Builders of small assembly and machine-tending cells need a compact six-axis robot arm that bolts to a bench and loads lathes, places parts and packs trays for two or three shifts a day in dry halls. They buy on yearly framework orders after comparing offers, so the arm must take the grippers and bench plates that their cells already have. The forearm must fold back past the upper arm to work close to the base. Cables or hoses outside the arm catch on fixtures and are not accepted. On a power cut no joint may drop, and the arm must still know its position after a long shutdown. The controller stands in its own cabinet and is supplied separately.

The maker is a machine builder that cuts no gears and winds no motors. Tooling has to pay for itself within three years' output.

| Need | Target or limit |
|---|---|
| Payload, gripper included | 7 kg, centred up to 50 mm ahead of the tool face and 50 mm off its axis |
| Reach to wrist centre | 855 mm |
| Swing | base ±150°, elbow 250° in all, tool ±320° |
| Joint speed, from the base | at least 225°/s for joints 1 to 3, 340°/s for 4 and 5, 540°/s for 6 |
| Repeatability | ±0.05 mm |
| Mass | at most 45 kg |
| Supply | 230 V, 1.8 kW |
| Protection | IP40 |
| At the forearm | 8 signal lines, air at 4 bar, switching for three double-acting grippers |
| Tool face | ISO 9409-1-31.5-4-M5 |
| Bench | four M10 on a 160 mm square |
| Volume | 1,000 a year |
| Works cost without controller | 9,000 euro |

**Design reasoning**

**What 7 kg at full stretch asks**

1. The joints run J1 to J6 from the base. J2 stands 75 mm ahead of J1, the upper arm is 365 mm long, and the wrist centre lies 405 mm ahead of J3 and 90 mm above it. Stretched out, that is 75 + 365 + √(405² + 90²) = 855 mm.

2. J2 is the hard joint. With the wrist turned so that the payload's offset adds to the reach, the payload sits 780 + √(130² + 50²) = 919 mm from it: 7 × 9.81 × 0.92 = 63 N m. The links add an estimated 67 N m, so J2 holds about 130 N m. The other loads follow in the same way.

| Joint | Static load, N m | Motor × ratio, N m before losses | Joint rated / peak, N m | Motor at full speed |
|---|---|---|---|---|
| J1 | inertia only | 2.4 × 100 = 240 | 137 / 333 | 4,750 rpm |
| J2 | 130 | 240 | 137 / 333 | 4,200 rpm |
| J3 | 57 | 1.2 × 100 = 120 | 67 / 157 | 5,050 rpm |
| J4 | 10 | 0.6 × 80 = 48 | 22 / 43 | 5,050 rpm |
| J5 | 10 | 0.32 × 80 = 26 | 17 / 43 | 5,050 rpm |
| J6 | 3.4 | 0.19 × 50 = 9.5 | 7 / 18 | 5,050 rpm |

J1 carries no weight about its axis. With about 14 kg m² to turn (an estimate), its 333 N m gives 24 rad/s² and reaches 285°/s in 0.2 s.

**Letting the forearm fold past**

3. The upper arm stands on one side only. Turning about its own axis, the forearm sweeps up to 83 mm from the middle plane, and the arm's inner face lies at 113 mm, so the forearm passes. A two-sided arm would make the shoulder 2 × 169 = 338 mm wide over its covers instead of 275, and needs a second casting and more bearings.

4. The J2 and J3 motors lie on their axes. A belt drive to J3 would put its motor inside the upper arm, where 49 mm is free between the inner wall and the cover. The J3 motor is 76 mm across its case and 80 mm long with brake and encoder, so it would not go in either way round.

**Gearing that loses no motion**

5. One arcminute of backlash at J1 moves the tool face 935 × 0.00029 = 0.27 mm, five times the repeatability allowed. That rules out ordinary planetary gears. All six joints use bought strain wave reducers. J1 to J4 have frameless motors, which come wound, so the maker turns their housings and shafts and winds nothing.

6. J1 and J2 share one drive. J1 holds no weight, but one set of turned parts and one stock of spares serves the cost aim.

**Getting the lines through**

7. With no line allowed outside, the harness runs through hollow shafts at J1 to J4. Tubes that turn with the slow outputs keep it off the spinning shafts. The J3 and J4 tubes are drawn aluminium with 1 mm walls, leaving bores of 18 and 16 mm. A moulded tube needs draft and thicker walls, which would cost the harness room there.

8. The lines twist over long free lengths: 170° over about 525 mm at J1 and 190° over about 560 mm at J4, or 324 and 339° a metre. Torsion cable takes 360°, only 6% more than J4 asks on a rough length, so a twist test of the loom has to confirm it. No plug takes the twist.

9. The small bores limit the air lines to 4 mm tube. One runs straight to the forearm. The other feeds three double-solenoid valves there, so six gripper hoses need not cross four joints. Ten signal lines end at an M12 socket.

**A narrow wrist**

10. The J5 motor lies across the forearm and drives its reducer through a 1:1 belt of 3 mm pitch. At peak the belt pulls 43 / 80 / 0.0143 = 38 N. The wrist body hangs between the reducer's crossed rollers and a 6810 ball bearing.

11. J6 lies inside the wrist. No housed 7 N m reducer goes into the 55 mm snout bore, so a component set gets its own housing and a 25 × 41 × 8 crossed roller bearing. At J5's peak, the load point sees 43 / 0.13 = 330 N. That is 22 N m at the bearing, or 330 + 2 × 22 / 0.033 = 1.7 kN equivalent against a 3.83 kN rating.

12. The J6 leads cross J5 as a flat band that a reel winds up, so the wrist needs no hollow reducer at J5.

**Ends of travel**

13. At J1 a lug on the turret meets the head of an M10 bolt. Peak torque gives 333 / 0.124 = 2.7 kN, acting 6 mm above the bolt's seat: 16 N m, or 300 MPa in its 8.2 mm core. At J2 and J3 a steel tongue runs in a groove with polyurethane buffers. A full-speed crash at J2 is estimated at 88 J and 12 kN. That is too low: with about 12 kg m² about J2, which follows from J1's estimate, arm and payload alone bring 12 × 4.4² / 2 = 116 J. J5 has a pin in a groove. Before release, these three stops have to be sized for the full blow, rotor and motor push included. J4 and J6 turn more than a full circle and rely on the controller.

**Light links at 1,000 a year**

14. The reducers and motors, with brakes and encoders, weigh about 18 kg, which leaves 27 kg for all else. Iron links of the same walls would weigh 2.7 times as much as aluminium ones, so the six links are A356 castings.

15. Milling the upper arm from solid would start from a 515 × 173 × 86 mm block of 21 kg. Sand casting with a core gives a closed box with 4.5 mm walls and needs only patterns and core boxes. The J2 crash puts 12 kN × 70.5 mm = 846 N m into the box. Where it is 127 mm wide, that is about 25 MPa. This has to be redone with the higher force, also for the groove's end, where the buffer presses on the casting.

**Making**

- Castings: sand cast with 2 mm stock on machined faces, drafted from the parting, then milled and painted.
- Motor housings, turret plate, trunnion, J6 motor plate, gear housing and nose cap: turned from 6061. Rotor shafts, tool flange and lock ring: turned from C45.
- Covers: moulded in ABS. Both forearm covers come from one mould, the right one turned half round.
- Panels and brackets: laser cut, with one bend in the battery tray.
- Stop blocks: milled from 42CrMo4, because a small key takes the whole blow.
- Bought: reducers, motors, brakes, encoders, bearings, belt, valves, connectors and screws.

**Assembly and service**

1. Build the four hollow drives on the bench, each from reducer to encoder.
2. Lower the J1 drive into the base and screw the turret plate to it. Fit the turret from above and screw it from below through holes in the base's deck, then plug them.
3. Slide in the J2 drive and hang the upper arm on it.
4. Build the elbow with its J4 and J3 drives, and hang it on the arm.
5. Add the fork, valves, wrist body, J5 drive, J6 drive and trunnion.
6. Thread the harness, close its clips with J2 and J3 in mid-range, and fit the panel and battery.
7. Set the joint zeros with pin gauges in reamed 3 mm holes, then close the covers.

The backup cells come out on a door in the rear panel. A thread under a small plate on the elbow takes a lifting eye.

**Check against the brief**

| Target | Verdict |
|---|---|
| Payload 7 kg | to be tested: J2 holds an estimated 130 of 137 N m |
| Reach 855 mm | met, 855 mm |
| Swing | met: ±170°, of which a buffered J1 stop has to leave ±150°; 289°, ±360° |
| Speed | to be tested under load; ratios give 285, 252, 303, 379, 379 and 606°/s |
| Repeatability | to be tested |
| Two or three shifts a day | not shown: reducer and bearing life has to be worked out for a typical cycle, and the harness run to its end of life |
| Mass | 36 kg specified, to be confirmed by weighing |
| Supply | 230 V goes to the controller, which feeds the 200 V motors; 1.8 kW to be tested, since the motors' ratings add up to 2,250 W and may not all be drawn at once |
| IP40 | to be tested |
| Forearm folds past | met: it sweeps 83 mm, the arm's inner face lies at 113 mm |
| No lines outside | met from the rear panel to the forearm and the J6 motor; the gripper's own hoses and cable run outside from the forearm's outlets |
| Forearm services | ten lines and three valves, met; air flow through 4 mm tube to be tested |
| Tool face, bench | met: four M5 on a 31.5 mm circle, spigot 40 h8, bore 20 H7, pin hole 5 H7; four holes for M10 on a 160 mm square |
| No joint drops | met on estimated loads: J2's brake holds 4 × 100 = 400 N m, J5's 26 against 10 as long as its belt is whole. A broken belt drops the wrist with its load, so the manual has the belt checked every three months and renewed every year, with the wrist propped while it is off; an endurance test has to confirm both intervals |
| Position kept | to be tested; three backup cells |
| Volume | processes chosen for 1,000 a year |
| Cost, tooling payback | not costed; the shared J1 and J2 drive, the castings and the single forearm cover mould serve it |

Weak spots, of which I accept only the last:

- J2 has only about 5% in hand on its rated torque at full stretch, and that on an estimate. The links' share has to be worked out from weighed pieces; above 137 − 63 = 74 N m they must get lighter or the reducer larger.
- The J1 stop has no buffer and is reckoned for peak torque only, so a full-speed crash may bend its bolt. Such a crash brings 14 × 4.97² / 2 = 173 J from the arm and payload alone, and an arm that breaks through can strike someone. A stop that surely holds it is missed. Before release J1 needs a buffered one, sized for that energy, the spinning rotor's and the motor's push, and tested. Its stroke, and the force that the lug and the base's bracket then take, have to be worked out, and it may take some of the 20° of swing in hand at each end. The model still has the bolt without a buffer. Renew the bolt and inspect the lug and the base's bracket after a crash. The J2 and J3 buffers are renewed after one.
- A damaged harness means opening the whole arm, the price of lines that run unbroken through the joints.

design.py (build123d, millimetres) builds the pieces and their assembly, and ends with product, the parts list, where each made piece names the folder of its shop programs. Its other words: bodies: what moves as one, the first standing still; joins: how the copies of a body hold; joints: a tree, each at 0 in the pose drawn; stops: copies that meet at the end of a range; couples: gears, screws, belts and cables; cables: drawn only; order: each copy with the way it comes from, and how far; show: about six seconds of the product at work; stands: false if it is held, hung or bolted down; mounted: what a wall, door or bench holds; yearly: how many are made in a year; spec: the ratings, loads, sizes and flows of such a product; drives: what moves each axis; tools: tool points with their payload; tolerances: datums, sizes and fits that matter, by piece. Part 1 of 5:

FILE: design.py
"""Six-axis industrial arm: 7 kg payload, 855 mm reach to the wrist centre.

Each link has a frame of its own: X forward, Y to the robot's left (the side of the upper arm), Z up.
"""
import functools
import math
from types import SimpleNamespace as Sizes

from build123d import *


# ---- Axes; angles count from the upright upper arm with the forearm level
J2_X, J2_Z = 75, 335
ARM = 365
ELBOW_OFFSET, FOREARM = 90, 405
FLANGE_X = 80
POSE = (6.5, 16, 15, 16, 0, 0)
# The controller keeps to these. J1, J2, J3 and J5 have a mechanical end a little beyond each limit
RANGES = ((-170, 170), (-100, 135), (-210, 79), (-190, 190), (-120, 120), (-360, 360))
SPEEDS = (285, 252, 303, 379, 379, 606)
OVERRUN = 2
# J1 to J4 are zeroed with a two-pin gauge, in two parallel reamed holes that stand staggered across the joint, so that the least turn changes their pitch.
# At J5 one pin goes through both parts
ZERO_D, ZERO_DEPTH, ZERO_PITCH, ZERO_STAGGER, ZERO_INSET = 3, 4, 10, 20, 4
ZERO_SPOT, ZERO_SINK = 6, 1.2  # the spot face of the one that lies on a slope, in the elbow housing
ZERO_THROUGH = 6  # the one in the upper arm's elbow hub goes through the thin shroud

# ---- Threads and fits
PITCH = {2.5: 0.45, 3: 0.5, 4: 0.7, 5: 0.8, 6: 1, 8: 1.25, 10: 1.5}
CLEAR = {2.5: 2.7, 3: 3.4, 4: 4.5, 5: 5.5, 6: 6.6, 8: 9, 10: 12}
CAP_HEAD = {2.5: (4.5, 2), 3: (5.5, 2.5), 4: (7, 3), 5: (8.5, 4), 6: (10, 5), 8: (13, 6), 10: (16, 8)}  # diameter, key
BUTTON_HEAD = {3: (5.7, 1.65, 2), 4: (7.6, 2.2, 2.5), 5: (9.5, 2.75, 3)}  # diameter, height, key
SUNK = 2.24  # a countersunk head's diameter, in thread diameters
LEAD_IN = 0.5
SLIP = 0.04  # comes off a spigot that slides into its bore
STOCK = 2  # on machined faces of castings
CLOCK_PIN, DRIVE_PIN, PIN_L, PIN_HOLE = 3, 4, 10, 5.5  # dowels that clock a reducer or carry a wrist's torque; each stands half in its hole
PIN_FIT, PIN_TRAVEL = 0.02, 0.5  # a dowel's hole in a link is reamed under size; its slot in a reducer leaves it room each way

# ---- Hollow drives: z = 0 is the reducer's seat, its output looks up, the motor hangs below
LARGE = Sizes(size=32, ratio=100, rated=137, peak=333, flange=147, thick=11, pcd=132, m=5, body=115, depth=32.5, out_z=25, out_d=97, out_pcd=72,
              shaft=44, bore=36, in_z=-39.5, in_d=54, in_pcd=45, in_m=4, rear_pcd=105, rear_m=4, seal=127, o_ring=(117.5, 2),
              stator=90, gap=69, rotor=58, stack=22, stack_z=-65, seat_z=-69, cup=96, cup_flange=5, floor_z=-76, journal=35, bearing=47, hollow=30,
              brake=94, brake_l=23, brake_pcd=76, tube=29.6, tube_wall=1.4, tube_draft=0.5, collar=56, way=36, grommet=(30, 23, 36), rotor_screw=35, housing_screw=12,
              stop_t=6, stop_r=70.5, stop_groove=8, stop_arc=5, stop_screw=30, stop_key=10, buffer=50)
SMALL = Sizes(size=25, ratio=100, rated=67, peak=157, flange=115, thick=9, pcd=102, m=4, body=90, depth=27.5, out_z=21, out_d=76, out_pcd=57,
              shaft=35, bore=29, in_z=-33.5, in_d=42, in_pcd=35.5, in_m=3, rear_pcd=82.5, rear_m=3, seal=100, o_ring=(92.5, 1.5),
              stator=70, gap=54, rotor=45, stack=18, stack_z=-56, seat_z=-59, cup=76, cup_flange=5, floor_z=-66, journal=25, bearing=37, hollow=21,
              brake=74, brake_l=18, brake_pcd=58, tube=20, tube_wall=1, tube_draft=0, collar=44, way=27, grommet=(25, 17, 31), rotor_screw=30, housing_screw=12,
              stop_t=4, stop_r=55.5, stop_groove=6, stop_arc=5, stop_screw=25, stop_key=8, buffer=20)
ROLL = Sizes(size=17, ratio=80, rated=22, peak=43, flange=84, thick=7, pcd=74, m=3, body=64, depth=28.5, out_z=20, out_d=54, out_pcd=40,
             shaft=24, bore=19, in_z=-35.5, in_d=44, in_pcd=39, in_m=3, rear_pcd=56, rear_m=3, seal=72,
             stator=50, gap=34, rotor=27, stack=20, stack_z=-71, seat_z=-40, cup=63, cup_flange=54, floor_z=-82, journal=25, bearing=37, hollow=21,
             brake=60, brake_l=18, brake_pcd=50, tube=18, tube_wall=1, tube_draft=0, collar=31, way=24, grommet=(20, 15, 25), rotor_screw=10, housing_screw=60)
DRIVE_TURN = {1: 210, 2: 90, 3: 270, 4: 270}  # so that each drive's sockets face the harness
REDUCER_SCREWS, MOTOR_SCREWS, BRAKE_SCREWS = 12, 6, 3
PILOT, SEAL_W, SEAL_ROOM, COLLAR_T, COLLAR_HUB = 2, 4, 7.5, 2, 5  # depths in the link that an output carries
BEARING_W, CUP_FLOOR, WINDING = 7, 10, 5
WINDING_INSET, STATOR_SHOULDER = 3.4, 1  # which leave 2.4 of air between the end windings and the housing
BRAKE_SINK, BRAKE_THREAD = 3.5, 6.5  # of the screws that hold a brake, and of those that hold an encoder on it
ENCODER_L, ENCODER_DISC, ENCODER_WALL = 14, 8.2, (9, 12)  # behind the brake: the head's end, the disc's end, the wall that guides the cable tube
CLAMP_M, CLAMP_Z, CLAMP_SEAT, CLAMP_WALL = 2.5, 3.5, 4, 2.8  # the screw across the slit of an encoder's hub
GATE_FLAT = 1  # on the collar of a moulded cable tube, so that what is left of its gate touches nothing
TUBE_END_GAP = 1  # between a cable tube and the grommet, whose narrower bore keeps the harness off the tube's edge
SHAFT_FLAT, COLLAR_PLAY, TUBE_FIT, TUBE_PLAY = 0.7, 0.2, 0.1, 0.2
SOCKET_STEM, SOCKET_W, SOCKET_H, SOCKET_L, SOCKET_Z = 7, 10, 6.8, (6, 11), 4  # a motor's socket lies along its housing, its stem 4 over the floor
SOCKET_PASS, SOCKET_PASS_R = 12, 34.5  # the notch that lets the J4 motor's socket through its bulkhead
HEAD_NOTCH, HEAD_NOTCH_R = 8, 28.8  # round the heads of the J4 motor's long screws
STOP_TONGUE, STOP_PLAY, STOP_KEY_H, STOP_KEY_PLAY = 10, 0.5, 3, 0.1  # how deep a stop block's groove is, how free its tongue runs there, how high its key is, and how free
BUFFER_H, BUFFER_GAP = 9, 0.3  # of the buffers that are bonded into the ends of that groove
END_FLOAT = 0.5  # of a rear bearing in its seat: the reducer alone locates the shaft
HARNESS_PLATE_T, BUSH_BORE, BUSH_L = 2, 15, 7  # what holds or guides the harness behind a drive, and the bush in the fork
CLIP_REACH, BASE_CLIP_REACH, CLIP_LINER, CLIP_T = 16, 18, 1, 0.5  # reach: from the harness to its clip's screw
TRUNK_D, CLIP_D, WRIST_CLIP_D = 20, 17, 9  # the harness in the base, in the upper arm and at the wrist
SPIGOT, LIP, GLUE_GAP, BEARING_FIT = 2.5, 4, 0.06, 0.01  # lip: how much narrower than a bearing its shoulder is

# ---- Base
BASE_R, BASE_WAIST_R, BASE_TOP_R, BASE_H, BASE_ROOM_R = 100.5, 103.5, 110, 200, 95
FOOT, FOOT_H, FOOT_CORNER, FOOT_BOLTS, FOOT_SEAT = 206, 17, 22, 160, 14
FOOT_BOLT_L, FOOT_WASHER = 30, 2
SEAT_D, SEAT_AT = 90, (102.5, 106.5)  # the scallops that the washers lie in
FOOT_PINS = [(62, -90), (62, 90)]  # reference holes
BOX_X, BOX_HALF, BOX_LOW, BOX_HIGH = -139, 60, 6, 128
STOP_X, STOP_HALF, BRACKET_X = -124, 14, -127
J1_Z, DECK_T = 176, 13  # seat of the J1 reducer
DECK_RIB_ANGLE, DECK_RIB_W, DECK_RIB_DROP = 90, 16, 3  # under the deck: the way by which that seat is fed as it freezes
BOTTOM_D, BOTTOM_RECESS, BOTTOM_T = 194, 5, 1.5
BOTTOM_PCD, ACCESS_D = 176, 13
SLACK_R, SLACK_STEP, BASE_CLIP_ANGLE, BASE_CLIP_Z = 66, 60, 104, 32  # the harness's slack turn over the bottom plate, and the seat of its clip
PANEL_T, PANEL_HALF, PANEL_Z = 2, 58, (8, 126)
PANEL_SCREWS = [(y, z) for y in (-51, 51) for z in (16, 118)]
MAIN_AT, MAIN_D, MAIN_BOLTS = (12, 86), 40, 40
USER_AT, AIR_AT, EARTH_AT = (-38, 100), [(-38, 76), (-38, 58)], (47, 75)  # on the panel
TRAY_Y, TRAY_Z, TRAY_L, TRAY_W, TRAY_H, TRAY_T, TRAY_BEND = -26, 25, 66, 44, 20, 1.5, 1.5
TRAY_SCREWS = [(TRAY_Y + y, 38) for y in (-12, 12)]
BOARD_AT, BOARD_L, BOARD_W, BOARD_T, BOARD_HOLES, BOARD_LIFT = (-104, TRAY_Y), 56, 40, 1.6, (48, 32), 6
DOOR_Y, DOOR_HALF, DOOR_Z, WINDOW_HALF, WINDOW_Z = 22, 27, (17, 56), 24.5, (26, 45.5)  # the battery door, and the panel's window under it
DOOR_SCREWS = [(DOOR_Y, z) for z in (21.5, 51.5)]
PACK_Z, PACK_WALL, PACK_SCREWS = 26.5, 6.5, [(y, 6.5) for y in (-15, 15)]

# ---- Turret
SKIRT_R, SKIRT_Z = 110, 202
# Rows of the skirt and neck: z, rear x, front x, half width, how much the tail is pinched
NECK = [(196, -113, 110, 110, 0), (215, -113, 110, 110, 0), (234, -113, 109, 109, 0), (246, -110, 107, 103, 0.06), (253, -105, 106, 90, 0.2),
        (260, -96, 106, 75, 0.38), (272, -78, 108, 66, 0.45), (288, -56, 112, 62, 0.42), (306, -37, 116, 60, 0.36), (335, -12, 118, 56, 0.25), (368, 20, 112, 48, 0.1)]
BARREL_R, BARREL_END_R, BARREL_END, J2_Y = 74, 68, -97, 82
TURRET_WALL = 5
J2_SEAT_RUN = 27  # how deep the J2 reducer's seat runs out into the barrel's wall; it covers the ends of the flange's threads
LUG_X, LUG_HALF, LUG_LOW, LUG_HIGH = 127, 9, 196, 229
OVAL_ANGLE, OVAL_Z, OVAL_L, OVAL_H, OVAL_T, OVAL_SPREAD = 100, 223, 56, 28, 2, 9  # its screws stand 9 degrees to each side
MARK_ANGLE, MARK_Z, BASE_MARK_R = 91, 207, 109.4  # zeroing holes: one on each side of the skirt, and one in the base that pairs with the right one
PLATE_D, PLATE_HUB, PLATE_PCD, PLATE_SCREWS, PLATE_RIM, PLATE_PLAY = 190, 140, 176, 8, 9, 0.15  # turret plate
HUB_FLOOR = 11  # what an output's screws go through
CAP_H, CAP_INSET, CAP_SEAT = 9, 7.5, 3.5
EARTH_INSET = 17  # of the earth screw under a round cap

# ---- Upper arm
SHOULDER_R, ELBOW_R, FRONT_R, REAR_R = 84, 66, 1450, 440
ARM_IN, ARM_WIDEST, ARM_RIM, ARM_OUT = 113, 124, 146, 169
ARM_WALL, SHROUD_GAP, HUB_WEB, HUB_BLEND = 4.5, 2, 7, 10
HUB_RIBS, HUB_RIB_W, HUB_RIB_ENDS = 4, 16, (63, 60)  # on the web of each hub; its rim is fed through them as it freezes
SHOULDER_SEAM, ELBOW_SEAM, SEAM, SEAM_EDGE = 80, 76, 0.5, 0.4  # edge: the round on the long cover's ends and wells
SEAM_WALL, SEAM_OPEN = 1.5, (34, 120)  # the wall under the shoulder cover's seam, and the angles between which it is open for the harness
SHOULDER_SCREWS = [(50, 52), (-24, 65)]
LONG_SCREWS = [(71, 208), (-28, 208)]
END_SCREWS = [(45, 316), (-23, 304), (-7, 409)]
SCAR_INSET, SCAR_W, SCAR_DEPTH, SCAR_ARC, SCAR_ANGLES = 7.7, 3, 0.8, 3, (90, 180)  # pockets in the rim, under the gates of the two end covers
END_SEAT, LONG_SEAT = 17, 4  # where the covers' screws bear, over the rim
HARNESS_X, ARM_CLIP_Z, HUB_MOUTHS = 4, 150, (60, 50)  # the one clip that holds the harness between J2 and J3
ARM_SLACK, CLIP_RUN = [(38, 76), (42, 240)], 18  # the slack bows below and above that clip, and the straight run to each side of it
ARM_EARTH_R, ARM_EARTH_ANGLE = 24, 120  # earth screw in the shoulder's hub
COVER_WALL = 2.5

# ---- Elbow housing
J3_Y, J4_SEAM, J4_X = 58, 224, 197
BEAM_HALF, BEAM_DEPTH, BEAM_EDGE, HUMP_R = 48, 100, 18, 150
GUSSET_HALF, GUSSET_R, GUSSET_TIP = 36, 330, 205
DRUM_R, DRUM_END_R, DRUM_END, DRUM_CAP_TURN = 69, 60, -72, -60
ELBOW_WALL = 4.5
HATCH_ANGLE, HATCH_H, HATCH_HALF, HATCH_OPEN, HATCH_SEAT = 24, 17, 63, (112, 60), 10
HATCH_SCREWS = [(10, -36), (10, 36)]
LID_X, LID_L, LID_W, LID_R, LID_T, LID_SINK, LID_SCREWS = 110, 40, 32, 8, 2, 1, [(-15, 0), (15, 0)]  # the plate on top of the beam
EYE_M, EYE_BOSS = 8, 14  # under that plate: the thread for the eye bolt that the robot is lifted by

# ---- Forearm
FORK_BACK, FORK_R, FORK_HALF, FORK_WALL = -178.5, 48, 44, 4.5
FORK_BOSS, FORK_FLOOR, FLAT_REACH, WINDOW_D = 79, -173, 23.5, 48
GAP_X, GAP_HALF = -66, 32.5
FORK_LUG_L, FORK_LUG_HALF, FORK_LUG_H = 10, 7, 8  # under the fork, at the J4 seam
SIDE_H, SIDE_BEVEL, BUMP_H, SIDE_WALL = 21, (11, 8.5), 7, 2  # bevel: its height and its width
BUMP_FOOT, BOSS_ROOT = 1, 0.75  # fillets round the raised cap, and round the cover's bosses
BUMP = [(-127, 21.5, 25.5), (-167, 37, 10), (-167, 6, 10)]  # circles round which the raised cap runs
SIDE_SCREWS, SIDE_SEAT = [(41, 0), (-57, 41), (-57, -41), (-171, -41)], 14
FITTING_AT, TOP_SEAT = (-110, 26), 47.5
SIGNAL_AT, VALVE_AT = (-88, 24), (-89, -8)
VALVE_PITCH, VALVE_L, MANIFOLD, PORT_D = 10.5, 68, (-13, 13, -28, 21, 12), 8.5  # manifold: its edges and its height
VALVE_PORTS = [(x, k * VALVE_PITCH) for x in (-7, 7) for k in (-1, 0, 1)]
VALVE_EXHAUST, VALVE_INLET, VALVE_SCREWS = (8, -23), (-7, -22), [(0, -18), (0, 18)]
CHEEK_CLIP, CHEEK_EARTH = (-104, -38), (-140, -39)  # screws in the left side
J5_BELT, J5_MOTOR_Z, J5_MOTOR_Y, J5_PADS = 369, 20, -38.5, [(-165, 24), (-111, 35), (-138, -35)]

# ---- Belt drive of J5
SERVO, SERVO_L, SERVO_PCD, SERVO_PILOT, SERVO_SHAFT = 38, 90, 45, 30, (8, 23)
BELT_PITCH, BELT_W, TEETH = 3, 6, 30
PULLEY_W, PULLEY_FLANGE, PULLEY_OUT = 8.5, 32, 18.5  # out: from the motor's face to the middle of the belt
PLAIN_PULLEY_W = 7  # the reducer's pulley has no flanges, so the belt slides on from the side
MOTOR_PLATE_T, SLOT = 3, 3

# ---- Wrist
WRIST_R, WRIST_HALF, SNOUT_R, SNOUT_X, NOSE_X = 40, 31, 30.5, 54, 72
FLOOR_D = 36.6  # the flat under the J5 output's screws
J5 = Sizes(ratio=80, rated=17, peak=43, seat=-39, flange=70, thick=14, sink=3.5, pcd=64, screws=8, body=56, out_z=14, out_d=46, out_pcd=27, out_screws=8, pin_r=18.5, floor=5)
J5_STOP_L, J5_STOP_Y, J5_STOP_GROOVE, J5_ZERO = 16, -27.5, 8, (0, 37)
J6 = Sizes(ratio=50, rated=7, peak=18, seat=36, plate=4, body=55, length=25.5, pcd=49, seat_x=68.8, screws=6, ring=6, spigot=38, cup=36, cup_l=17.5, boss=24, boss_t=3, hub=11, out_pcd=17, pin_r=9.25, pin_l=8,
           motor=38, motor_l=68, motor_pcd=27, pilot=18, shaft=6, shaft_x=47, cam_web=2.5, front_ring=(39, 1.5), rear_ring=(32.5, 1.5))
CROSSED = Sizes(journal=25, bearing=41, width=8, x=60.5, inner_shoulder=29, outer_shoulder=36, nip=0.4)  # the crossed roller bearing 25 x 41 x 8 of J6
LOCK_RING = Sizes(d=31, t=4, pitch=0.75, slot_w=3, slot_depth=1.2)  # M25 x 0.75, behind that bearing
RELIEF_D, RELIEF_W, RELIEF_UNDER = 23.8, 1.3, 0.3  # at the end of its thread on the tool flange, which runs a little way under the bearing
SUPPORT = Sizes(journal=50, bearing=65, shoulder=59)  # the 6810 bearing in the left cheek
WRIST_MOUTH, TRUNNION_BORE, TRUNNION_PCD, TRUNNION_SCREWS, SUPPORT_Y, WAVE_H = 37, 28, 43.5, 6, 34.5, 2.2
TRUNNION_RIM, TRUNNION_SINK, TRUNNION_CBORE, TRUNNION_BUSH_Y, J6_ZERO_X = 3.5, 2, 6.2, 31.5, 49
WRIST_EARTH_R, WRIST_EARTH_ANGLE, WRIST_EARTH_SINK, WRIST_EARTH_W, WRIST_EARTH_BOSS = 25, -82, 7.5, 9, 8.5  # the earth tag's pocket under the trunnion
# The wrist's three lines cross J5 as a flat band: a reel on the trunnion winds it up, and a guide on the cheek leads what it pays out into a rolling bow
REEL = Sizes(r=22, flange=26.5, floor=1.5, first=140, last=50, curl=11.5, screws=17.2)  # first, last: the angles between which its barrel runs
GUIDE = Sizes(inner=27.3, floor=2, back=-94, legs=(-68, -64), screws=[(-30, -39.5), (-30, 39.5)])  # legs: where its outer and its inner wall begin
BAND_WALL, BAND_WAY, BAND_TOP, BAND_DRAFT, BOW_X = 1.5, 5, 61.5, 0.6, -36  # bow: its centre, with J5 at 0
BAND_ROOT = BAND_WALL / 2  # the fillet at the foot of their walls
# Tool flange to ISO 9409-1-31.5-4-M5
TOOL_D, TOOL_SPIGOT, TOOL_BORE, TOOL_PCD, TOOL_PIN, TOOL_BODY, TOOL_NECK = 40, 5, 20, 31.5, 5, 42, 37.4


# ---- Drawing aids

def polar(r, angle):
    return r * math.cos(math.radians(angle)), r * math.sin(math.radians(angle))


def ring(pcd, count, first=0, at=(0, 0)):
    """Points on a bolt circle."""
    return [(at[0] + x, at[1] + y) for x, y in (polar(pcd / 2, first + 360 * k / count) for k in range(count))]


def side(y):
    """The side view at y: its x is X, its y is Z, and it looks toward -Y."""
    return Plane.XZ.offset(-y)


def axial(at, way, x_dir=None):
    """A plane through at whose normal is way."""
    return Plane(origin=at, z_dir=way, x_dir=x_dir or ((0, 1, 0) if abs(way[0]) > 0.9 else (1, 0, 0)))


def outline(points):
    """A face through corners (x, y) or (x, y, radius)."""
    face = Face(Wire.make_polygon([p[:2] for p in points]))
    for x, y, r in (p for p in points if len(p) > 2):
        face = face.fillet_2d(r, [face.vertices().sort_by_distance((x, y, 0))[0]])
    return face


def turned(points, at=Plane.XY):
    """The solid that an outline of (radius, height) sweeps about the normal of at."""
    return Solid.revolve(Plane(at.origin, at.x_dir, -at.y_dir) * outline(points), 360, Axis(at.origin, at.z_dir))


def touching(a, b, r, hand):
    """The circle (x, y, r) that touches the circles a and b; a negative radius is hollow."""
    da, db, run = abs(r - a[2]), abs(r - b[2]), math.dist(a[:2], b[:2])
    angle = math.atan2(b[1] - a[1], b[0] - a[0]) + hand * math.acos((da * da + run * run - db * db) / (2 * da * run))
    return a[0] + da * math.cos(angle), a[1] + da * math.sin(angle), r


def band(circles, inset=0):
    """The outline that runs anticlockwise round circles (x, y, r), drawn in by inset; a negative radius is hollow."""
    normals, edges = [], []
    for a, b in zip(circles, circles[1:] + circles[:1]):
        lean = round((a[2] - b[2]) / math.dist(a[:2], b[:2]), 10)
        normals.append(math.atan2(b[1] - a[1], b[0] - a[0]) - math.acos(lean))
    spot = lambda c, t: Vector(c[0] + (c[2] - inset) * math.cos(t), c[1] + (c[2] - inset) * math.sin(t))
    for c, following, start, end in zip(circles, circles[1:] + circles[:1], normals[-1:] + normals, normals):
        turn = (end - start) % math.tau if c[2] > 0 else -((start - end) % math.tau)
        edges.append(Edge.make_three_point_arc(spot(c, start), spot(c, start + turn / 2), spot(c, end)))
        if (spot(c, end) - spot(following, end)).length > 1e-3:
            edges.append(Edge.make_line(spot(c, end), spot(following, end)))
    return Wire(edges)


def block(x0, x1, y0, y1, r):
    """Corner circles of a rounded rectangle."""
    return [(x0 + r, y0 + r, r), (x1 - r, y0 + r, r), (x1 - r, y1 - r, r), (x0 + r, y1 - r, r)]


def slot(a, b, width):
    """End circles of a slot from a to b."""
    return [(*a, width / 2), (*b, width / 2)]


def bow(r, first, last, width):
    """Circles of a slot that runs on radius r from the angle first to last."""
    return [(*polar(r, first), width / 2), (0, 0, r + width / 2), (*polar(r, last), width / 2), (0, 0, width / 2 - r)]


def prism(at, circles, depth, above=0):
    """A bar with the outline of circles that reaches depth below the plane at, and above over it."""
    return Solid.extrude(Face(at.offset(above) * band(circles)), at.z_dir * -(depth + above))


def stack(circles, rows, level=side):
    """A drafted solid through rows (height, inset, edge radius) of one outline."""
    body = Solid.make_loft([level(h) * band(circles, inset) for h, inset, _ in rows], ruled=True)
    for h, _, r in rows:
        if r:
            at = level(h)
            body = body.fillet(r, [e for e in body.edges() if all(abs((e @ t - at.origin).dot(at.z_dir)) < 1e-4 for t in (0, 0.5, 1))])
    return body


def both_ways(half, draft, edge, inset=0):
    """Rows of a body that is widest on its parting plane."""
    lean = inset + half * math.tan(math.radians(draft))
    return [(-half, lean, edge), (0, inset, 0), (half, lean, edge)]


def even(rows, count):
    """Rows at even steps, on curves that pass through the given ones and never overshoot them."""
    steps = [math.hypot(b[0] - a[0], max(abs(v - u) for u, v in zip(a[1:], b[1:]))) for a, b in zip(rows, rows[1:])]
    rates = [[(v - u) / h for u, v in zip(a, b)] for a, b, h in zip(rows, rows[1:], steps)]
    slopes = [rates[0], *([2 * p * q / (p + q) if p * q > 0 else 0 for p, q in zip(a, b)] for a, b in zip(rates, rates[1:])), rates[-1]]
    out = []
    for i in range(count):
        s, k = i * sum(steps) / (count - 1), 0
        while k < len(steps) - 1 and s > steps[k]:
            s, k = s - steps[k], k + 1
        t, h = s / steps[k], steps[k]
        out.append([(1 + 2 * t) * (1 - t) ** 2 * a + t * (1 - t) ** 2 * h * p + t * t * (3 - 2 * t) * b + t * t * (t - 1) * h * q
                    for a, b, p, q in zip(rows[k], rows[k + 1], slopes[k], slopes[k + 1])])
    return out


def pins(at, points, d, depth, above=0):
    """Round bars of diameter d that reach depth below the plane at, and above over it."""
    return [Solid.make_cylinder(d / 2, depth + above, Plane(at.from_local_coords((x, y, above)), at.x_dir, -at.z_dir)) for x, y in points]


def tap_drill_depth(m, depth):
    return depth + 3 * PITCH[m]


def tapped(at, points, m, depth, through=False):
    """Tapped holes below the plane at: the thread at its major diameter, and the drill's hole beyond it."""
    r, floor = (m - PITCH[m]) / 2, tap_drill_depth(m, depth)
    end = [(0, -depth)] if through else [(r, -depth), (r, -floor), (0, -floor - 0.6 * r)]
    return [turned([(0, 0), (m / 2, 0), (m / 2, -depth), *end], Plane(at.from_local_coords((x, y, 0)), at.x_dir, at.z_dir)) for x, y in points]


def beyond(at, size=700):
    """All that lies over the plane at."""
    return at * Solid.make_box(size, size, size, Plane((-size / 2, -size / 2, 0)))


def cut(*solids):
    add(list(solids), mode=Mode.SUBTRACT)


def blended(a, b, r):
    """Two bodies as one, with a fillet where they meet."""
    both = (a + b).solid()
    return both.fillet(r, new_edges(a, b, combined=both))


def blend(builder, solid, r):
    """Adds a body to a part, with such a fillet."""
    add(blended(builder.part, solid, r), mode=Mode.REPLACE)


def hoop(d0, d1, z0, z1):
    return turned([(d0 / 2, z0), (d1 / 2, z0), (d1 / 2, z1), (d0 / 2, z1)])


def bore(at, d, depth, above=8):
    """A bore with its lead-in, below the plane at."""
    return turned([(0, above), (d / 2 + LEAD_IN, above), (d / 2 + LEAD_IN, 0), (d / 2, -LEAD_IN), (d / 2, -depth), (0, -depth)], at)


def sunk(at, points, m, depth):
    """Holes for countersunk screws, below the plane at."""
    r, head = CLEAR[m] / 2, SUNK * m / 2
    return [turned([(0, 0), (head, 0), (r, r - head), (r, -depth), (0, -depth)], Plane(at.from_local_coords((x, y, 0)), at.x_dir, at.z_dir)) for x, y in points]


def flipped(at):
    """The plane at, looking the other way; its x stays."""
    return Plane(at.origin, at.x_dir, -at.z_dir)


def spun(at, angle):
    """The plane at, turned about its normal."""
    return Plane(at.location * Rot(0, 0, angle))


def radial(angle, r, z, about=Plane.XY):
    """The plane that touches a cylinder of radius r round the normal of about at that angle, and looks out."""
    return Plane(about.location * Plane((*polar(r, angle), z), (*polar(1, angle + 90), 0), (*polar(1, angle), 0)).location)


def zero_hole(at, point=(0, 0), depth=ZERO_DEPTH):
    return pins(at, [point], ZERO_D, depth, 2)[0]


def staggered(angle, r, z, hand, about=Plane.XY):
    """The mouth of one of a pair of zeroing holes, which lie parallel, one to each side of that angle."""
    at, aside = radial(angle, r, z, about), ZERO_STAGGER / 2
    return Plane(at.from_local_coords((hand * aside, 0, math.sqrt(r * r - aside * aside) - r)), at.x_dir, at.z_dir)


# ---- Where the drives sit in their links: each plane is a reducer's seat, and looks toward its output

J1_SEAT = Plane.XY.offset(J1_Z)  # in the base and the turret
J2_AXIS = axial((J2_X, 0, J2_Z), (0, 1, 0))  # in the turret
SHOULDER_AXIS, ELBOW_AXIS = axial((0, 0, 0), (0, 1, 0)), axial((0, 0, ARM), (0, 1, 0))  # in the upper arm
PITCH_AXIS = SHOULDER_AXIS  # J3 in the elbow housing, J5 in the fork and the wrist body
J4_SEAT = axial((J4_X, 0, ELBOW_OFFSET), (1, 0, 0))  # in the elbow housing
FORK_SEAT = axial((J4_X - FOREARM, 0, 0), (1, 0, 0))  # the same in the fork
J5_SEAT = PITCH_AXIS.offset(J5.seat)
J6_AXIS = axial((0, 0, 0), (1, 0, 0))
SEATS = {j: spun(at, DRIVE_TURN[j]) for j, at in enumerate((J1_SEAT, J2_AXIS.offset(J2_Y), PITCH_AXIS.offset(J3_Y), J4_SEAT), 1)}
PULLEY_PD, J5_SPAN = TEETH * BELT_PITCH / math.pi, (J5_BELT - TEETH * BELT_PITCH) / 2
J5_MOTOR_X = -math.sqrt(J5_SPAN ** 2 - J5_MOTOR_Z ** 2)
HALF_STEP = 180 / REDUCER_SCREWS

flange_holes = lambda d: ring(d.pcd, REDUCER_SCREWS, HALF_STEP)
flange_pin = lambda d: [polar(d.pcd / 2, 180)]
output_pin = lambda d: [polar(d.out_pcd / 2, HALF_STEP)]


def o_ring_groove(size):
    """Inner and outer diameter and depth of the groove for an O-ring that seals a face."""
    inside, cord = size
    return inside - 0.2, inside - 0.2 + 2 * round(1.4 * cord, 1), 0.8 * cord


def o_ring_room(at, size):
    inner, outer, depth = o_ring_groove(size)
    return at * hoop(inner, outer, -depth, 1)


def reducer_seat(d, at, through):
    """What is cut from the link that holds a hollow reducer: the bore, the threads and the dowel's hole for the flange, and the O-ring's groove."""
    cuts = [bore(at, d.body, through + STOCK), *tapped(at, flange_holes(d), d.m, through + 2 * PITCH[d.m]), *pins(at, flange_pin(d), CLOCK_PIN - PIN_FIT, PIN_HOLE)]
    return cuts if d is ROLL else [*cuts, o_ring_room(at, d.o_ring)]


def output_steps(d):
    """Diameter and floor of each step in the link that an output carries: the seal's seat, the pilot, the cable tube's collar."""
    return [(d.seal, d.out_z - PILOT), (d.out_d, d.out_z), (d.collar + COLLAR_PLAY, d.out_z + COLLAR_T + 0.1)]


def output_seat(d, at, floor):
    (seal, z1), (pilot, z2), (collar, z3) = output_steps(d)
    z0 = d.out_z - SEAL_ROOM
    return [turned([(0, z0 - 1), (seal / 2 + LEAD_IN, z0 - 1), (seal / 2 + LEAD_IN, z0), (seal / 2, z0 + LEAD_IN), (seal / 2, z1), (pilot / 2 + LEAD_IN, z1), (pilot / 2, z1 + LEAD_IN),
                    (pilot / 2, z2), (collar / 2, z2), (collar / 2, z3), (d.way / 2, z3), (d.way / 2, d.out_z + floor + 4), (0, d.out_z + floor + 4)], at),
            *pins(at.offset(d.out_z + floor), ring(d.out_pcd, REDUCER_SCREWS), CLEAR[d.m], floor, 4), *pins(at.offset(d.out_z), output_pin(d), CLOCK_PIN - PIN_FIT, 0, PIN_HOLE)]


# ---- Castings. Each is an outer body with stock on the faces that are machined, less the room that its core leaves.

BOX_FACE = axial((BOX_X, 0, 0), (-1, 0, 0), (0, -1, 0))  # its x is -Y, its y is Z
BOTTOM = flipped(Plane.XY)
FOOT_HOLES = ring(FOOT_BOLTS * math.sqrt(2), 4, 45)
FOOT_SCALLOPS = [(sx * SEAT_AT[0], sy * SEAT_AT[1]) for sx in (-1, 1) for sy in (-1, 1)]
BOTTOM_SCREWS = ring(BOTTOM_PCD, 4, 45)
PLATE_HOLES = ring(PLATE_PCD, PLATE_SCREWS, 22.5)
ACCESS_HOLES = ring(PLATE_PCD, PLATE_SCREWS, 22.5 + POSE[0])
BASE_ZERO = staggered(-MARK_ANGLE, BASE_MARK_R, MARK_Z - ZERO_PITCH, -1)
BASE_CLIP_SEAT = spun(flipped(Plane((*polar(SLACK_R, BASE_CLIP_ANGLE), BASE_CLIP_Z))), -BASE_CLIP_ANGLE)  # looks down; its x points outward
on_panel = lambda points: [(-y, z) for y, z in points]


@functools.cache
def base_outside():
    half = FOOT / 2
    with BuildPart() as foot:  # drafted from the middle
        with BuildSketch(Plane.XY.offset(-8)):
            add(outline([(half + 1, 0), (half - 1, half, FOOT_CORNER), (1 - half, half, FOOT_CORNER), (-half - 1, 0), (1 - half, -half, FOOT_CORNER), (half - 1, -half, FOOT_CORNER)]))
        extrude(amount=40)
        add(turned([(0, -8), (145, -8), (145, FOOT_H - 1), (90, FOOT_H + 0.2), (0, FOOT_H + 0.2)]), mode=Mode.INTERSECT)
    with BuildPart() as base:
        add(turned([(0, -8), (BASE_R - 0.5, -8), (BASE_WAIST_R, 170, 150), (BASE_TOP_R + 6.5, BASE_H + 30), (0, BASE_H + 30)]))
        box = [(-160, BOX_LOW + 9, 10), (-60, BOX_LOW + 9, 10), (-60, BOX_HIGH + 4, 10), (-160, BOX_HIGH - 12, 10)]
        blend(base, stack(box, both_ways(BOX_HALF, 1.2, 5)), 3)  # connector box
        bracket = [(BRACKET_X, BASE_H - 9, 9), (-96, BASE_H - 22, 6), (-96, BASE_H + 6, 6), (BRACKET_X, BASE_H + 3, 9)]
        blend(base, stack(bracket, both_ways(STOP_HALF, 1.5, 4)), 3)  # carries the J1 stop
        add(foot.part)
    return base.part


@functools.cache
def base_room():
    low, high, seat = J1_Z - DECK_T, J1_Z - 2, LARGE.flange / 2 + 1.5
    with BuildPart() as room:
        add(turned([(0, -30), (BASE_ROOM_R, -30), (BASE_ROOM_R, 20), (BASE_WAIST_R - 5.5, low + 3, 5), (seat, low + 3, 3), (seat - 3, low, 3), (LARGE.body / 2 - STOCK, low),
                    (LARGE.body / 2 - STOCK, J1_Z + STOCK), (seat, J1_Z + STOCK), (seat + 4, high, 3), (BASE_WAIST_R - 4, high, 4), (BASE_TOP_R - 6, BASE_H), (BASE_TOP_R - 6, BASE_H + 30), (0, BASE_H + 30)]))
        add(stack([(-175, 20, 8), (-50, 20, 8), (-50, BOX_HIGH + 1, 8), (-175, BOX_HIGH - 19, 8)], both_ways(BOX_HALF - 5, 1, 5)))
        for y, z in PANEL_SCREWS:  # bosses in the box's corners
            with BuildSketch(BOX_FACE.offset(-16)):
                with Locations((-y - math.copysign(6, y), z + math.copysign(6, z - 60))):
                    RectangleRounded(23, 23, 5.5)
            extrude(amount=60, mode=Mode.SUBTRACT)
        with BuildSketch(Plane.XY.offset(BOTTOM_RECESS - STOCK)):  # lugs for the bottom plate
            with PolarLocations(BOTTOM_PCD / 2 + 6, 4, 45):
                SlotOverall(26, 14)
        extrude(amount=12, mode=Mode.SUBTRACT)
        cut(prism(BASE_CLIP_SEAT, slot((BASE_CLIP_REACH, 0), (2 * BASE_CLIP_REACH, 0), 12), 9))  # lug for the harness's clip
        rib = slot(polar(LARGE.body / 2 + DECK_RIB_W / 2 + 2, DECK_RIB_ANGLE), polar(BASE_WAIST_R, DECK_RIB_ANGLE), DECK_RIB_W)
        cut(stack(rib, [(low - DECK_RIB_DROP, 0.2, 3), (low + 5, 0, 0)], Plane.XY.offset))
    return room.part


def make_base():
    with BuildPart() as base:
        add(base_outside())
        cut(base_room())
        cut(beyond(BOTTOM), beyond(Plane.XY.offset(BASE_H)), beyond(BOX_FACE))
        cut(*pins(BOTTOM, [(0, 0)], BOTTOM_D, BOTTOM_RECESS))
        cut(*tapped(BOTTOM.offset(-BOTTOM_RECESS), BOTTOM_SCREWS, 4, 11, True))
        cut(*pins(Plane.XY.offset(FOOT_SEAT), FOOT_SCALLOPS, SEAT_D, 0, 6))
        cut(*pins(BOTTOM, FOOT_HOLES, CLEAR[10], FOOT_SEAT + 1), *pins(BOTTOM, FOOT_PINS, 6, 10))
        cut(*pins(J1_SEAT, [(0, 0)], LARGE.flange + 11, 0, 6))
        cut(*reducer_seat(LARGE, SEATS[1], DECK_T))
        cut(*pins(J1_SEAT, ACCESS_HOLES, ACCESS_D, 14, 4))  # a driver reaches the turret's screws through these
        cut(*tapped(Plane.XY.offset(BASE_H), [(STOP_X, 0)], 10, 24, True), zero_hole(BASE_ZERO))
        cut(*tapped(BOX_FACE, on_panel(PANEL_SCREWS), 4, 10), *tapped(BASE_CLIP_SEAT, [(BASE_CLIP_REACH, 0)], 5, 9, True))
    return base.part


def neck(wall=0):
    """The turret's skirt, which flows up into a neck with a ridge behind; with wall, the room in it."""
    rows, count, wires = even(NECK, 26), 24, []

    def spot(row, t):
        z, rear, front, half, pinch = row
        tail = max(-math.cos(t), 0)
        return Vector((front + rear) / 2 + (front - rear) / 2 * math.cos(t), half * math.sin(t) * (1 - pinch * tail * tail * (3 - 2 * tail)), z)

    for k, row in enumerate(rows):
        below, above, points = rows[max(k - 1, 0)], rows[min(k + 1, len(rows) - 1)], []
        for t in (math.tau * n / count for n in range(count)):
            along, up = spot(row, t + 0.01) - spot(row, t - 0.01), spot(above, t) - spot(below, t)
            points.append(spot(row, t) - along.cross(up if 0 < k < len(rows) - 1 else Vector(0, 0, 1)).normalized() * wall)
        wires.append(Wire([Edge.make_spline(points, periodic=True, parameters=list(range(count + 1)))]))
    return Solid.make_loft(wires)


OVAL_R = SKIRT_R - OVAL_T
OVAL_SCREWS = [hand * OVAL_ANGLE + way * OVAL_SPREAD for hand in (1, -1) for way in (-1, 1)]
PLATE_TOP = J1_Z + LARGE.out_z + HUB_FLOOR
SKIRT_FACE = flipped(Plane.XY.offset(SKIRT_Z))
BARREL_FACE = flipped(J2_AXIS.offset(BARREL_END))
TURRET_ZEROS = [radial(MARK_ANGLE, SKIRT_R, MARK_Z), staggered(-MARK_ANGLE, SKIRT_R, MARK_Z, 1), staggered(0, BARREL_R - 1.5, J2_Y - ZERO_INSET, -1, J2_AXIS)]


def cap_screws(r):
    return ring(2 * (r - CAP_INSET), 3, 90)


def cap_earth(r):
    return 0, EARTH_INSET - r


def cap_bosses(at, r):
    """Bosses behind a round cap's seat, for its screws and the earth screw; each runs out into the wall."""
    return [prism(at, slot(a, b, 11), 16, 40) for a, b in [*(((x, y), (1.15 * x, 1.15 * y)) for x, y in cap_screws(r)), (cap_earth(r), (0, -r))]]


@functools.cache
def turret_outside():
    with BuildPart() as turret:
        add(neck())
        blend(turret, turned([(0, BARREL_END - STOCK), (BARREL_END_R, BARREL_END - STOCK), (BARREL_R, 0), (BARREL_R - 1.6, J2_Y + STOCK), (0, J2_Y + STOCK)], J2_AXIS), 6)
        lug = [(95, LUG_LOW + 4, 4), (LUG_X - 3, LUG_LOW + 3, 3), (LUG_X - 3, LUG_HIGH - 5, 3), (95, LUG_HIGH + 18, 4)]
        add(stack(lug, both_ways(LUG_HALF, 2, 2)))  # meets the stop on the base, and is faced with the skirt
        for hand in (1, -1):  # sunk seats of the oval plates
            x = polar(SKIRT_R - 3, OVAL_ANGLE)[0]
            oval = [side(hand * y) * Pos(x, OVAL_Z) * Wire.make_ellipse(OVAL_L / 2 + grow, OVAL_H / 2 + grow) for y, grow in ((90, 0.3), (115, 1.3))]
            cut(Solid.make_loft(oval, ruled=True) & hoop(2 * OVAL_R, 260, 190, 260))
    return turret.part


@functools.cache
def turret_room():
    inner, boss_top = PLATE_D / 2 - STOCK, PLATE_TOP + 12
    with BuildPart() as room:
        add(neck(TURRET_WALL))
        cut(turned([(inner, 180), (130, 180), (130, boss_top + 4), (106, boss_top + 4), (inner, PLATE_TOP + 3)]))  # the rim that centres on the turret plate
        add(turned([(0, SKIRT_Z - 30), (inner - 0.5, SKIRT_Z - 30), (inner - 0.5, SKIRT_Z - 3), (0, SKIRT_Z - 3)]))
        with BuildSketch(Plane.XY.offset(PLATE_TOP - STOCK)):
            with PolarLocations(PLATE_PCD / 2 + 10, PLATE_SCREWS, 22.5):
                SlotOverall(34, 14)
        extrude(amount=boss_top - PLATE_TOP + STOCK, mode=Mode.SUBTRACT)
        for angle in OVAL_SCREWS:
            cut(*pins(radial(angle, SKIRT_R + 5, OVAL_Z), [(0, 0)], 12, 16))
        r, end, seat = BARREL_R - TURRET_WALL, BARREL_END_R - TURRET_WALL, LARGE.body / 2 - STOCK
        add(turned([(0, BARREL_END - 30), (end, BARREL_END - 30), (end, BARREL_END), (r, 0), (r - 1.2, J2_Y - J2_SEAT_RUN, 4), (seat + 4, J2_Y - DECK_T, 3), (seat, J2_Y - DECK_T), (seat, J2_Y + 30), (0, J2_Y + 30)], J2_AXIS))
        cut(*cap_bosses(BARREL_FACE, BARREL_END_R))
    return room.part


def make_turret():
    with BuildPart() as turret:
        add(turret_outside())
        cut(turret_room())
        cut(beyond(SKIRT_FACE), *pins(BARREL_FACE, [(0, 0)], 2 * BARREL_R, 0, 5), *pins(J2_AXIS.offset(J2_Y), [(0, 0)], 2 * BARREL_R, 0, 5))
        cut(bore(SKIRT_FACE, PLATE_D, PLATE_TOP - SKIRT_Z))
        cut(*tapped(flipped(Plane.XY.offset(PLATE_TOP)), PLATE_HOLES, 6, 13, True))
        cut(*reducer_seat(LARGE, SEATS[2], DECK_T))
        cut(*tapped(BARREL_FACE, [*cap_screws(BARREL_END_R), cap_earth(BARREL_END_R)], 4, 10))
        for angle in OVAL_SCREWS:
            cut(*tapped(radial(angle, OVAL_R + 1, OVAL_Z), [(0, 0)], 4, 12))
        cut(*map(zero_hole, TURRET_ZEROS))
    return turret.part


SHOULDER, ELBOW = (0, 0, SHOULDER_R), (0, ARM, ELBOW_R)
BOW = [SHOULDER, touching(SHOULDER, ELBOW, FRONT_R, 1), ELBOW, touching(ELBOW, SHOULDER, -REAR_R, -1)]
HUBS = ((LARGE, SHOULDER_AXIS.offset(J2_Y), SHOULDER_R), (SMALL, ELBOW_AXIS.offset(J3_Y), ELBOW_R))
RIM_PLANE = axial((0, ARM_RIM, 0), (0, 1, 0))  # its x is X, its y is -Z
from_left = lambda points: [(x, -z) for x, z in points]
SCAR_POCKETS = [(RIM_PLANE.shift_origin((0, ARM_RIM, z)), r - SCAR_INSET, angle - SCAR_ARC, angle + SCAR_ARC) for z, r, angle in zip((0, ARM), (SHOULDER_R, ELBOW_R), SCAR_ANGLES)]
CLIP_SCREWS = [(HARNESS_X + CLIP_REACH, ARM_CLIP_Z)]
SHOULDER_FLOOR, ARM_EARTH_AT = SHOULDER_AXIS.offset(J2_Y + LARGE.out_z + HUB_FLOOR), polar(ARM_EARTH_R, ARM_EARTH_ANGLE)
ARM_ZEROS = [staggered(angle, r - 2.3, ZERO_PITCH - ZERO_INSET, 1, at) for (_, at, r), angle in zip(HUBS, (0, 180))]
# From where to where the middle of each stop block's tongue runs in its hub: at J2 the hub turns, at J3 the block
STOP_RUNS = ([DRIVE_TURN[2] - end for end in RANGES[1][::-1]], [DRIVE_TURN[3] + end for end in RANGES[2]])


def buffer_arc(d):
    """The angle between the centres of a buffer's two round ends."""
    return math.degrees((d.buffer - d.stop_groove) / d.stop_r)


def stop_groove(d, run):
    """The angles of the two ends of the groove that a stop block's tongue runs in; a buffer lies in each."""
    noses = d.stop_groove - STOP_PLAY - BUFFER_GAP / 2  # from the centre of the tongue's end to that of the buffer's, as they meet
    beyond_run = d.stop_arc + OVERRUN + 2 * math.degrees(math.asin(noses / 2 / d.stop_r)) + buffer_arc(d)
    return run[0] - beyond_run, run[1] + beyond_run


@functools.cache
def arm_outside():
    with BuildPart() as arm:
        add(stack(BOW, [(ARM_IN, 0.5, 7), (ARM_WIDEST, 0, 0), (ARM_RIM - 9, 0.6, 12), (ARM_RIM + STOCK, 6.5, 0)]))
        for d, at, r in HUBS:  # hubs that shroud the reducers
            top, mouth, shroud, seal = ARM_WIDEST - 2 - at.origin.Y, d.out_z - SEAL_ROOM - STOCK, d.flange / 2 + 1.5 - STOCK, d.seal / 2 - STOCK
            add(turned([(0, d.out_z - STOCK), (d.out_d / 2 - 4, d.out_z - STOCK), (d.out_d / 2 - 2, d.out_z - PILOT - STOCK), (seal - 0.5, d.out_z - PILOT - STOCK), (seal, mouth),
                        (shroud - 0.5, mouth), (shroud, 0), (r - 2.6, 0), (r - 1, top), (0, top)], at))
            face = ARM_IN - at.origin.Y
            flare = turned([(0, face - 2 * HUB_BLEND), (r - 3.5, face - 2 * HUB_BLEND), (r - 0.4, face + 0.3, HUB_BLEND), (r + 2 * HUB_BLEND, face + 0.3), (r + 2 * HUB_BLEND, face + 2), (0, face + 2)], at)
            add((flare & stack(BOW, [(ARM_IN - 2 * HUB_BLEND, 8.5, 0), (ARM_IN + 3, 7.5, 0)])) - pins(at, [(0, 0)], 2 * r - 10, 0, face + 5)[0])  # the hub runs out into the arm
    return arm.part

@functools.cache
def arm_room():
    with BuildPart() as room:
        add(stack(BOW, [(ARM_IN + ARM_WALL, ARM_WALL + 0.5, 4), (ARM_RIM - 11, ARM_WALL + 0.6, 5), (ARM_RIM - ARM_WALL, ARM_WALL + 3.5, 0)]))
        for (d, at, r), mouth, rib_end in zip(HUBS, HUB_MOUTHS, HUB_RIB_ENDS):
            floor, pad, top = d.out_z + HUB_FLOOR + STOCK, d.out_pcd / 2 + d.m + 1, ARM_RIM - at.origin.Y
            cut(*pins(at.offset(floor), [(0, 0)], 2 * pad + 2, 12))
            add(turned([(0, floor), (pad, floor), (pad + 7, d.out_z + HUB_WEB, 4), (r - 7.5, d.out_z + HUB_WEB, 4), (r - 6.5, top - 14), (mouth, top - 8), (mouth, top + 30), (0, top + 30)], at))
            for angle in range(45, 360, 360 // HUB_RIBS):
                cut(stack(slot(polar(pad - 6, angle), polar(rib_end, angle), HUB_RIB_W), [(d.out_z, 0, 0), (floor - 0.5, 0.3, 2)], at.offset))
        cut(*pins(RIM_PLANE, from_left(SHOULDER_SCREWS + END_SCREWS[:2] + CLIP_SCREWS), 12, 15))
        for x, z in LONG_SCREWS + END_SCREWS[2:]:  # bosses that run out into the wall
            with BuildSketch(RIM_PLANE.offset(40 if z > ARM else 0)):
                way = (0, -1) if z > ARM else (math.copysign(1, x), 0)
                with Locations(Location((x + 8 * way[0], 8 * way[1] - z), 90 * way[1])):
                    SlotOverall(28, 12)
            extrude(amount=-55 if z > ARM else -15, mode=Mode.SUBTRACT)
    return room.part


def make_upper_arm():
    with BuildPart() as arm:
        add(arm_outside())
        cut(arm_room())
        cut(beyond(RIM_PLANE, 1000))
        for (d, at, r), run in zip(HUBS, STOP_RUNS):
            cut(*pins(at.offset(SHROUD_GAP), [(0, 0)], 2 * r, 4), *pins(at.offset(d.out_z - SEAL_ROOM), [(0, 0)], d.flange + 3, 20))
            cut(*output_seat(d, at, HUB_FLOOR))
            cut(prism(at.offset(d.out_z - SEAL_ROOM), bow(d.stop_r, *stop_groove(d, run), d.stop_groove), 1, STOP_TONGUE))
            cut(*pins(at.offset(d.out_z + HUB_FLOOR), [(0, 0)], d.out_pcd + 2 * d.m + 8, 0, 4))
        cut(*(prism(at, bow(*arc, SCAR_W), SCAR_DEPTH, 1) for at, *arc in SCAR_POCKETS))
        cut(*tapped(RIM_PLANE, from_left(SHOULDER_SCREWS + LONG_SCREWS + END_SCREWS), 4, 9.5), *tapped(RIM_PLANE, from_left(CLIP_SCREWS), 5, 9.5))
        cut(*tapped(SHOULDER_FLOOR, [ARM_EARTH_AT], 4, HUB_FLOOR, True), zero_hole(ARM_ZEROS[0]), zero_hole(ARM_ZEROS[1], depth=ZERO_THROUGH))
    return arm.part


BEAM_TOP, BEAM_LOW = ELBOW_OFFSET + BEAM_DEPTH / 2, ELBOW_OFFSET - BEAM_DEPTH / 2
HUMP = (math.sqrt((HUMP_R - ELBOW_R) ** 2 - (HUMP_R - BEAM_TOP) ** 2), BEAM_TOP - HUMP_R, HUMP_R)
BEAM = [(260, BEAM_LOW + 30, 30), (260, BEAM_TOP - 30, 30), HUMP, (0, 0, ELBOW_R), (math.sqrt((ELBOW_R + 16) ** 2 - (BEAM_LOW - 16) ** 2), BEAM_LOW - 16, -16)]
GUSSET_ENDS = (0, 0, ELBOW_R - 3), (GUSSET_TIP, BEAM_LOW + 29, 18)
GUSSET = [GUSSET_ENDS[0], touching(*GUSSET_ENDS, -GUSSET_R, -1), GUSSET_ENDS[1]]
HATCH = Plane((HUMP[0], 0, HUMP[1])).rotated((0, -HATCH_ANGLE, 0)).offset(HUMP_R - HATCH_H)
DRUM_FACE = spun(flipped(PITCH_AXIS.offset(DRUM_END)), DRUM_CAP_TURN)
BULKHEAD = 11
LID_SEAT, ELBOW_TOP = Plane((LID_X, 0, BEAM_TOP - LID_SINK)), Plane((J4_SEAM - ZERO_INSET, ZERO_STAGGER / 2, BEAM_TOP - 0.2))
ELBOW_ZERO = staggered(180, ELBOW_R - 1.7, J3_Y - ZERO_INSET, -1, PITCH_AXIS).offset(-ZERO_SINK)
lid_edge = lambda grow=0: block(-LID_L / 2 - grow, LID_L / 2 + grow, -LID_W / 2 - grow, LID_W / 2 + grow, LID_R + grow)


@functools.cache
def beam_skin(wall=0):
    return stack(BEAM, both_ways(BEAM_HALF - wall, 1.1, BEAM_EDGE - wall, wall))


@functools.cache
def elbow_outside():
    with BuildPart() as elbow:
        add(beam_skin())
        blend(elbow, stack(GUSSET, both_ways(GUSSET_HALF, 1.2, 10)), 4)
        blend(elbow, turned([(0, DRUM_END - STOCK), (DRUM_END_R, DRUM_END - STOCK), (DRUM_END_R + 0.8, -56, 14), (DRUM_R - 1, -44, 12), (DRUM_R, 0),
                             (DRUM_R - 1, 48, 5), (ELBOW_R - 2, 54, 5), (ELBOW_R - 2.4, J3_Y + STOCK), (0, J3_Y + STOCK)], PITCH_AXIS), 4)
    return elbow.part


@functools.cache
def elbow_room():
    mouth, seat = ROLL.flange / 2 + 1 - STOCK, SMALL.body / 2 - STOCK
    with BuildPart() as room:
        add(beam_skin(ELBOW_WALL))
        add(stack(GUSSET, both_ways(GUSSET_HALF - ELBOW_WALL, 1.2, 6, ELBOW_WALL)))
        add(turned([(0, DRUM_END - 30), (DRUM_END_R - 5, DRUM_END - 30), (DRUM_END_R - 4.5, -54), (DRUM_R - 5.5, -40), (DRUM_R - 5.5, J3_Y - 20, 4),
                    (seat + 12, J3_Y - DECK_T), (seat, J3_Y - DECK_T), (seat, J3_Y + 30), (0, J3_Y + 30)], PITCH_AXIS))
        cut(*cap_bosses(DRUM_FACE, DRUM_END_R))
        cut(J4_SEAT * hoop(ROLL.body - 2 * STOCK, 150, -BULKHEAD, STOCK), beyond(J4_SEAT.offset(J4_SEAM - J4_X - 5)))
        add(turned([(0, 10), (mouth, 10), (mouth, 60), (0, 60)], J4_SEAT))
        with BuildSketch(HATCH.offset(-5)):  # the ledge that the top cover lies on
            Rectangle(2 * HATCH_HALF + 12, 120)
        extrude(amount=40, mode=Mode.SUBTRACT)
        with BuildSketch(HATCH.offset(-8)):
            RectangleRounded(*HATCH_OPEN, 10)
        extrude(amount=55)
        with BuildSketch(HATCH):
            with Locations(*[(u, y + math.copysign(5, y)) for u, y in HATCH_SCREWS]):
                SlotOverall(20, 10, rotation=90)
        extrude(amount=-12, mode=Mode.SUBTRACT)
        cut(prism(LID_SEAT, slot(*LID_SCREWS, 2 * EYE_M + 2), EYE_BOSS))
    return room.part


def make_elbow_housing():
    front = J4_SEAT.offset(J4_SEAM - J4_X)
    with BuildPart() as elbow:
        add(elbow_outside())
        cut(elbow_room())
        cut(beyond(front), beyond(DRUM_FACE), beyond(PITCH_AXIS.offset(J3_Y)))
        cut(*reducer_seat(SMALL, SEATS[3], DECK_T))
        cut(*pins(front, [(0, 0)], ROLL.flange + 2, J4_SEAM - J4_X))
        cut(*reducer_seat(ROLL, SEATS[4], BULKHEAD), *pins(SEATS[4], [(SOCKET_PASS_R, 0)], SOCKET_PASS, BULKHEAD + 1))
        cut(*tapped(DRUM_FACE, [*cap_screws(DRUM_END_R), cap_earth(DRUM_END_R)], 4, 10))
        with BuildSketch(HATCH):
            Rectangle(2 * HATCH_HALF, 120)
        extrude(amount=30, mode=Mode.SUBTRACT)
        cut(*tapped(HATCH, HATCH_SCREWS, 3, 7.5))
        cut(prism(LID_SEAT, lid_edge(0.3), 0, 3))
        cut(*tapped(LID_SEAT, LID_SCREWS, 3, 7.5), *tapped(LID_SEAT, [(0, 0)], EYE_M, EYE_BOSS + 1, True))
        cut(*pins(ELBOW_ZERO, [(0, 0)], ZERO_SPOT, 0, 8))
        cut(zero_hole(ELBOW_TOP), zero_hole(ELBOW_ZERO))
    return elbow.part


FORK_LEFT, FORK_RIGHT = axial((0, FORK_HALF, 0), (0, 1, 0)), side(-FORK_HALF)  # the x of both is X; the left one's y is -Z
FORK_TOP = Plane.XY.offset(TOP_SEAT)
FORK_FRONT = axial((GAP_X, 0, 0), (1, 0, 0))
FORK_HUB = FORK_FLOOR - (J4_X - FOREARM + ROLL.out_z)  # what the J4 output's screws go through
FORK_ZERO = Plane((J4_SEAM - ZERO_INSET + ZERO_PITCH - FOREARM, -ZERO_STAGGER / 2, FORK_R + 0.6))
J5_HOLES, J5_STOP = ring(J5.pcd, J5.screws, 180 / J5.screws), polar(J5.pcd / 2, 180)
shifted = lambda at, points: [(at[0] + x, at[1] + y) for x, y in points]


@functools.cache
def fork_outside():
    back, mouth = FORK_BACK - STOCK, ROLL.out_z - SEAL_ROOM
    with BuildPart() as fork:
        add(stack([(0, 0, FORK_R), (back + 2, FORK_R - 2, 2), (back + 2, 2 - FORK_R, 2)], both_ways(FORK_HALF + STOCK, 1.1, 0, -0.8)))
        add(turned([(0, mouth - 8), (FORK_BOSS / 2 + STOCK, mouth - 8), (FORK_BOSS / 2 + STOCK, 33), (0, 33)], FORK_SEAT))  # reaches into the elbow housing
        add(stack(block(back, FORK_BACK + FORK_LUG_L, -FORK_R - FORK_LUG_H, 2 - FORK_R, 1.5), both_ways(FORK_LUG_HALF, 2, 1)))
    return fork.part


def fork_gap():
    return stack(block(GAP_X, 80, -GAP_HALF, GAP_HALF, 6), [(-70, 0, 0), (70, 0, 0)], Plane.XY.offset)


@functools.cache
def fork_room():
    inner, back, front = FORK_R - FORK_WALL, FORK_BACK + FORK_WALL, GAP_X - 5
    with BuildPart() as room:
        with BuildSketch(side(FORK_HALF + 22)):
            add(outline([(back, -inner), (front, -inner, 5), (front, inner, 5), (back, inner)]))
            with Locations(*[(SIDE_SCREWS[3][0] - 5, way * (inner + 2.5)) for way in (-1, 1)]):  # corners filled for the covers' screws
                RectangleRounded(20, 20, 5, mode=Mode.SUBTRACT)
        extrude(amount=2 * FORK_HALF + 44)
        for y, end, way in ((FORK_HALF - 6, -38, -1), (6 - FORK_HALF, -42, 1)):  # the cheeks are hollowed for the cables and the belt
            with BuildSketch(side(y)):
                add(outline([(-80, -32), (end, -32, 8), (end, 32, 8), (-80, 32)]))
            extrude(amount=way * 28)
        cut(turned([(0, 20), (27, 20), (27, FORK_HUB + ROLL.out_z - 1), (25, FORK_HUB + ROLL.out_z + STOCK), (0, FORK_HUB + ROLL.out_z + STOCK)], FORK_SEAT))
        for (x, z), way in zip(J5_PADS, ((-1, 0), (0, 1), (0, -1))):  # bosses for the motor plate
            cut(*pins(side(J5_MOTOR_Y), [(x, z)], 11, 8, STOCK))
            with BuildSketch(side(J5_MOTOR_Y + 1.5)):
                with Locations((x + 7 * way[0], z + 7 * way[1])):
                    Rectangle(14 if way[0] else 8, 8 if way[0] else 14)
            extrude(amount=-6, mode=Mode.SUBTRACT)
        cut(*pins(FORK_LEFT, from_left([CHEEK_CLIP, CHEEK_EARTH]), 12, 15, STOCK))
        add(pins(FORK_FRONT, [(0, 0)], WINDOW_D, 8, 3))  # a driver reaches the J4 screws through it
        add(fork_gap())
        add(pins(FORK_LEFT, [(0, 0)], SUPPORT.shoulder - 2 * STOCK, 15, 22) + pins(FORK_RIGHT, [(0, 0)], J5.body - 2 * STOCK, 15, 22))
    return room.part
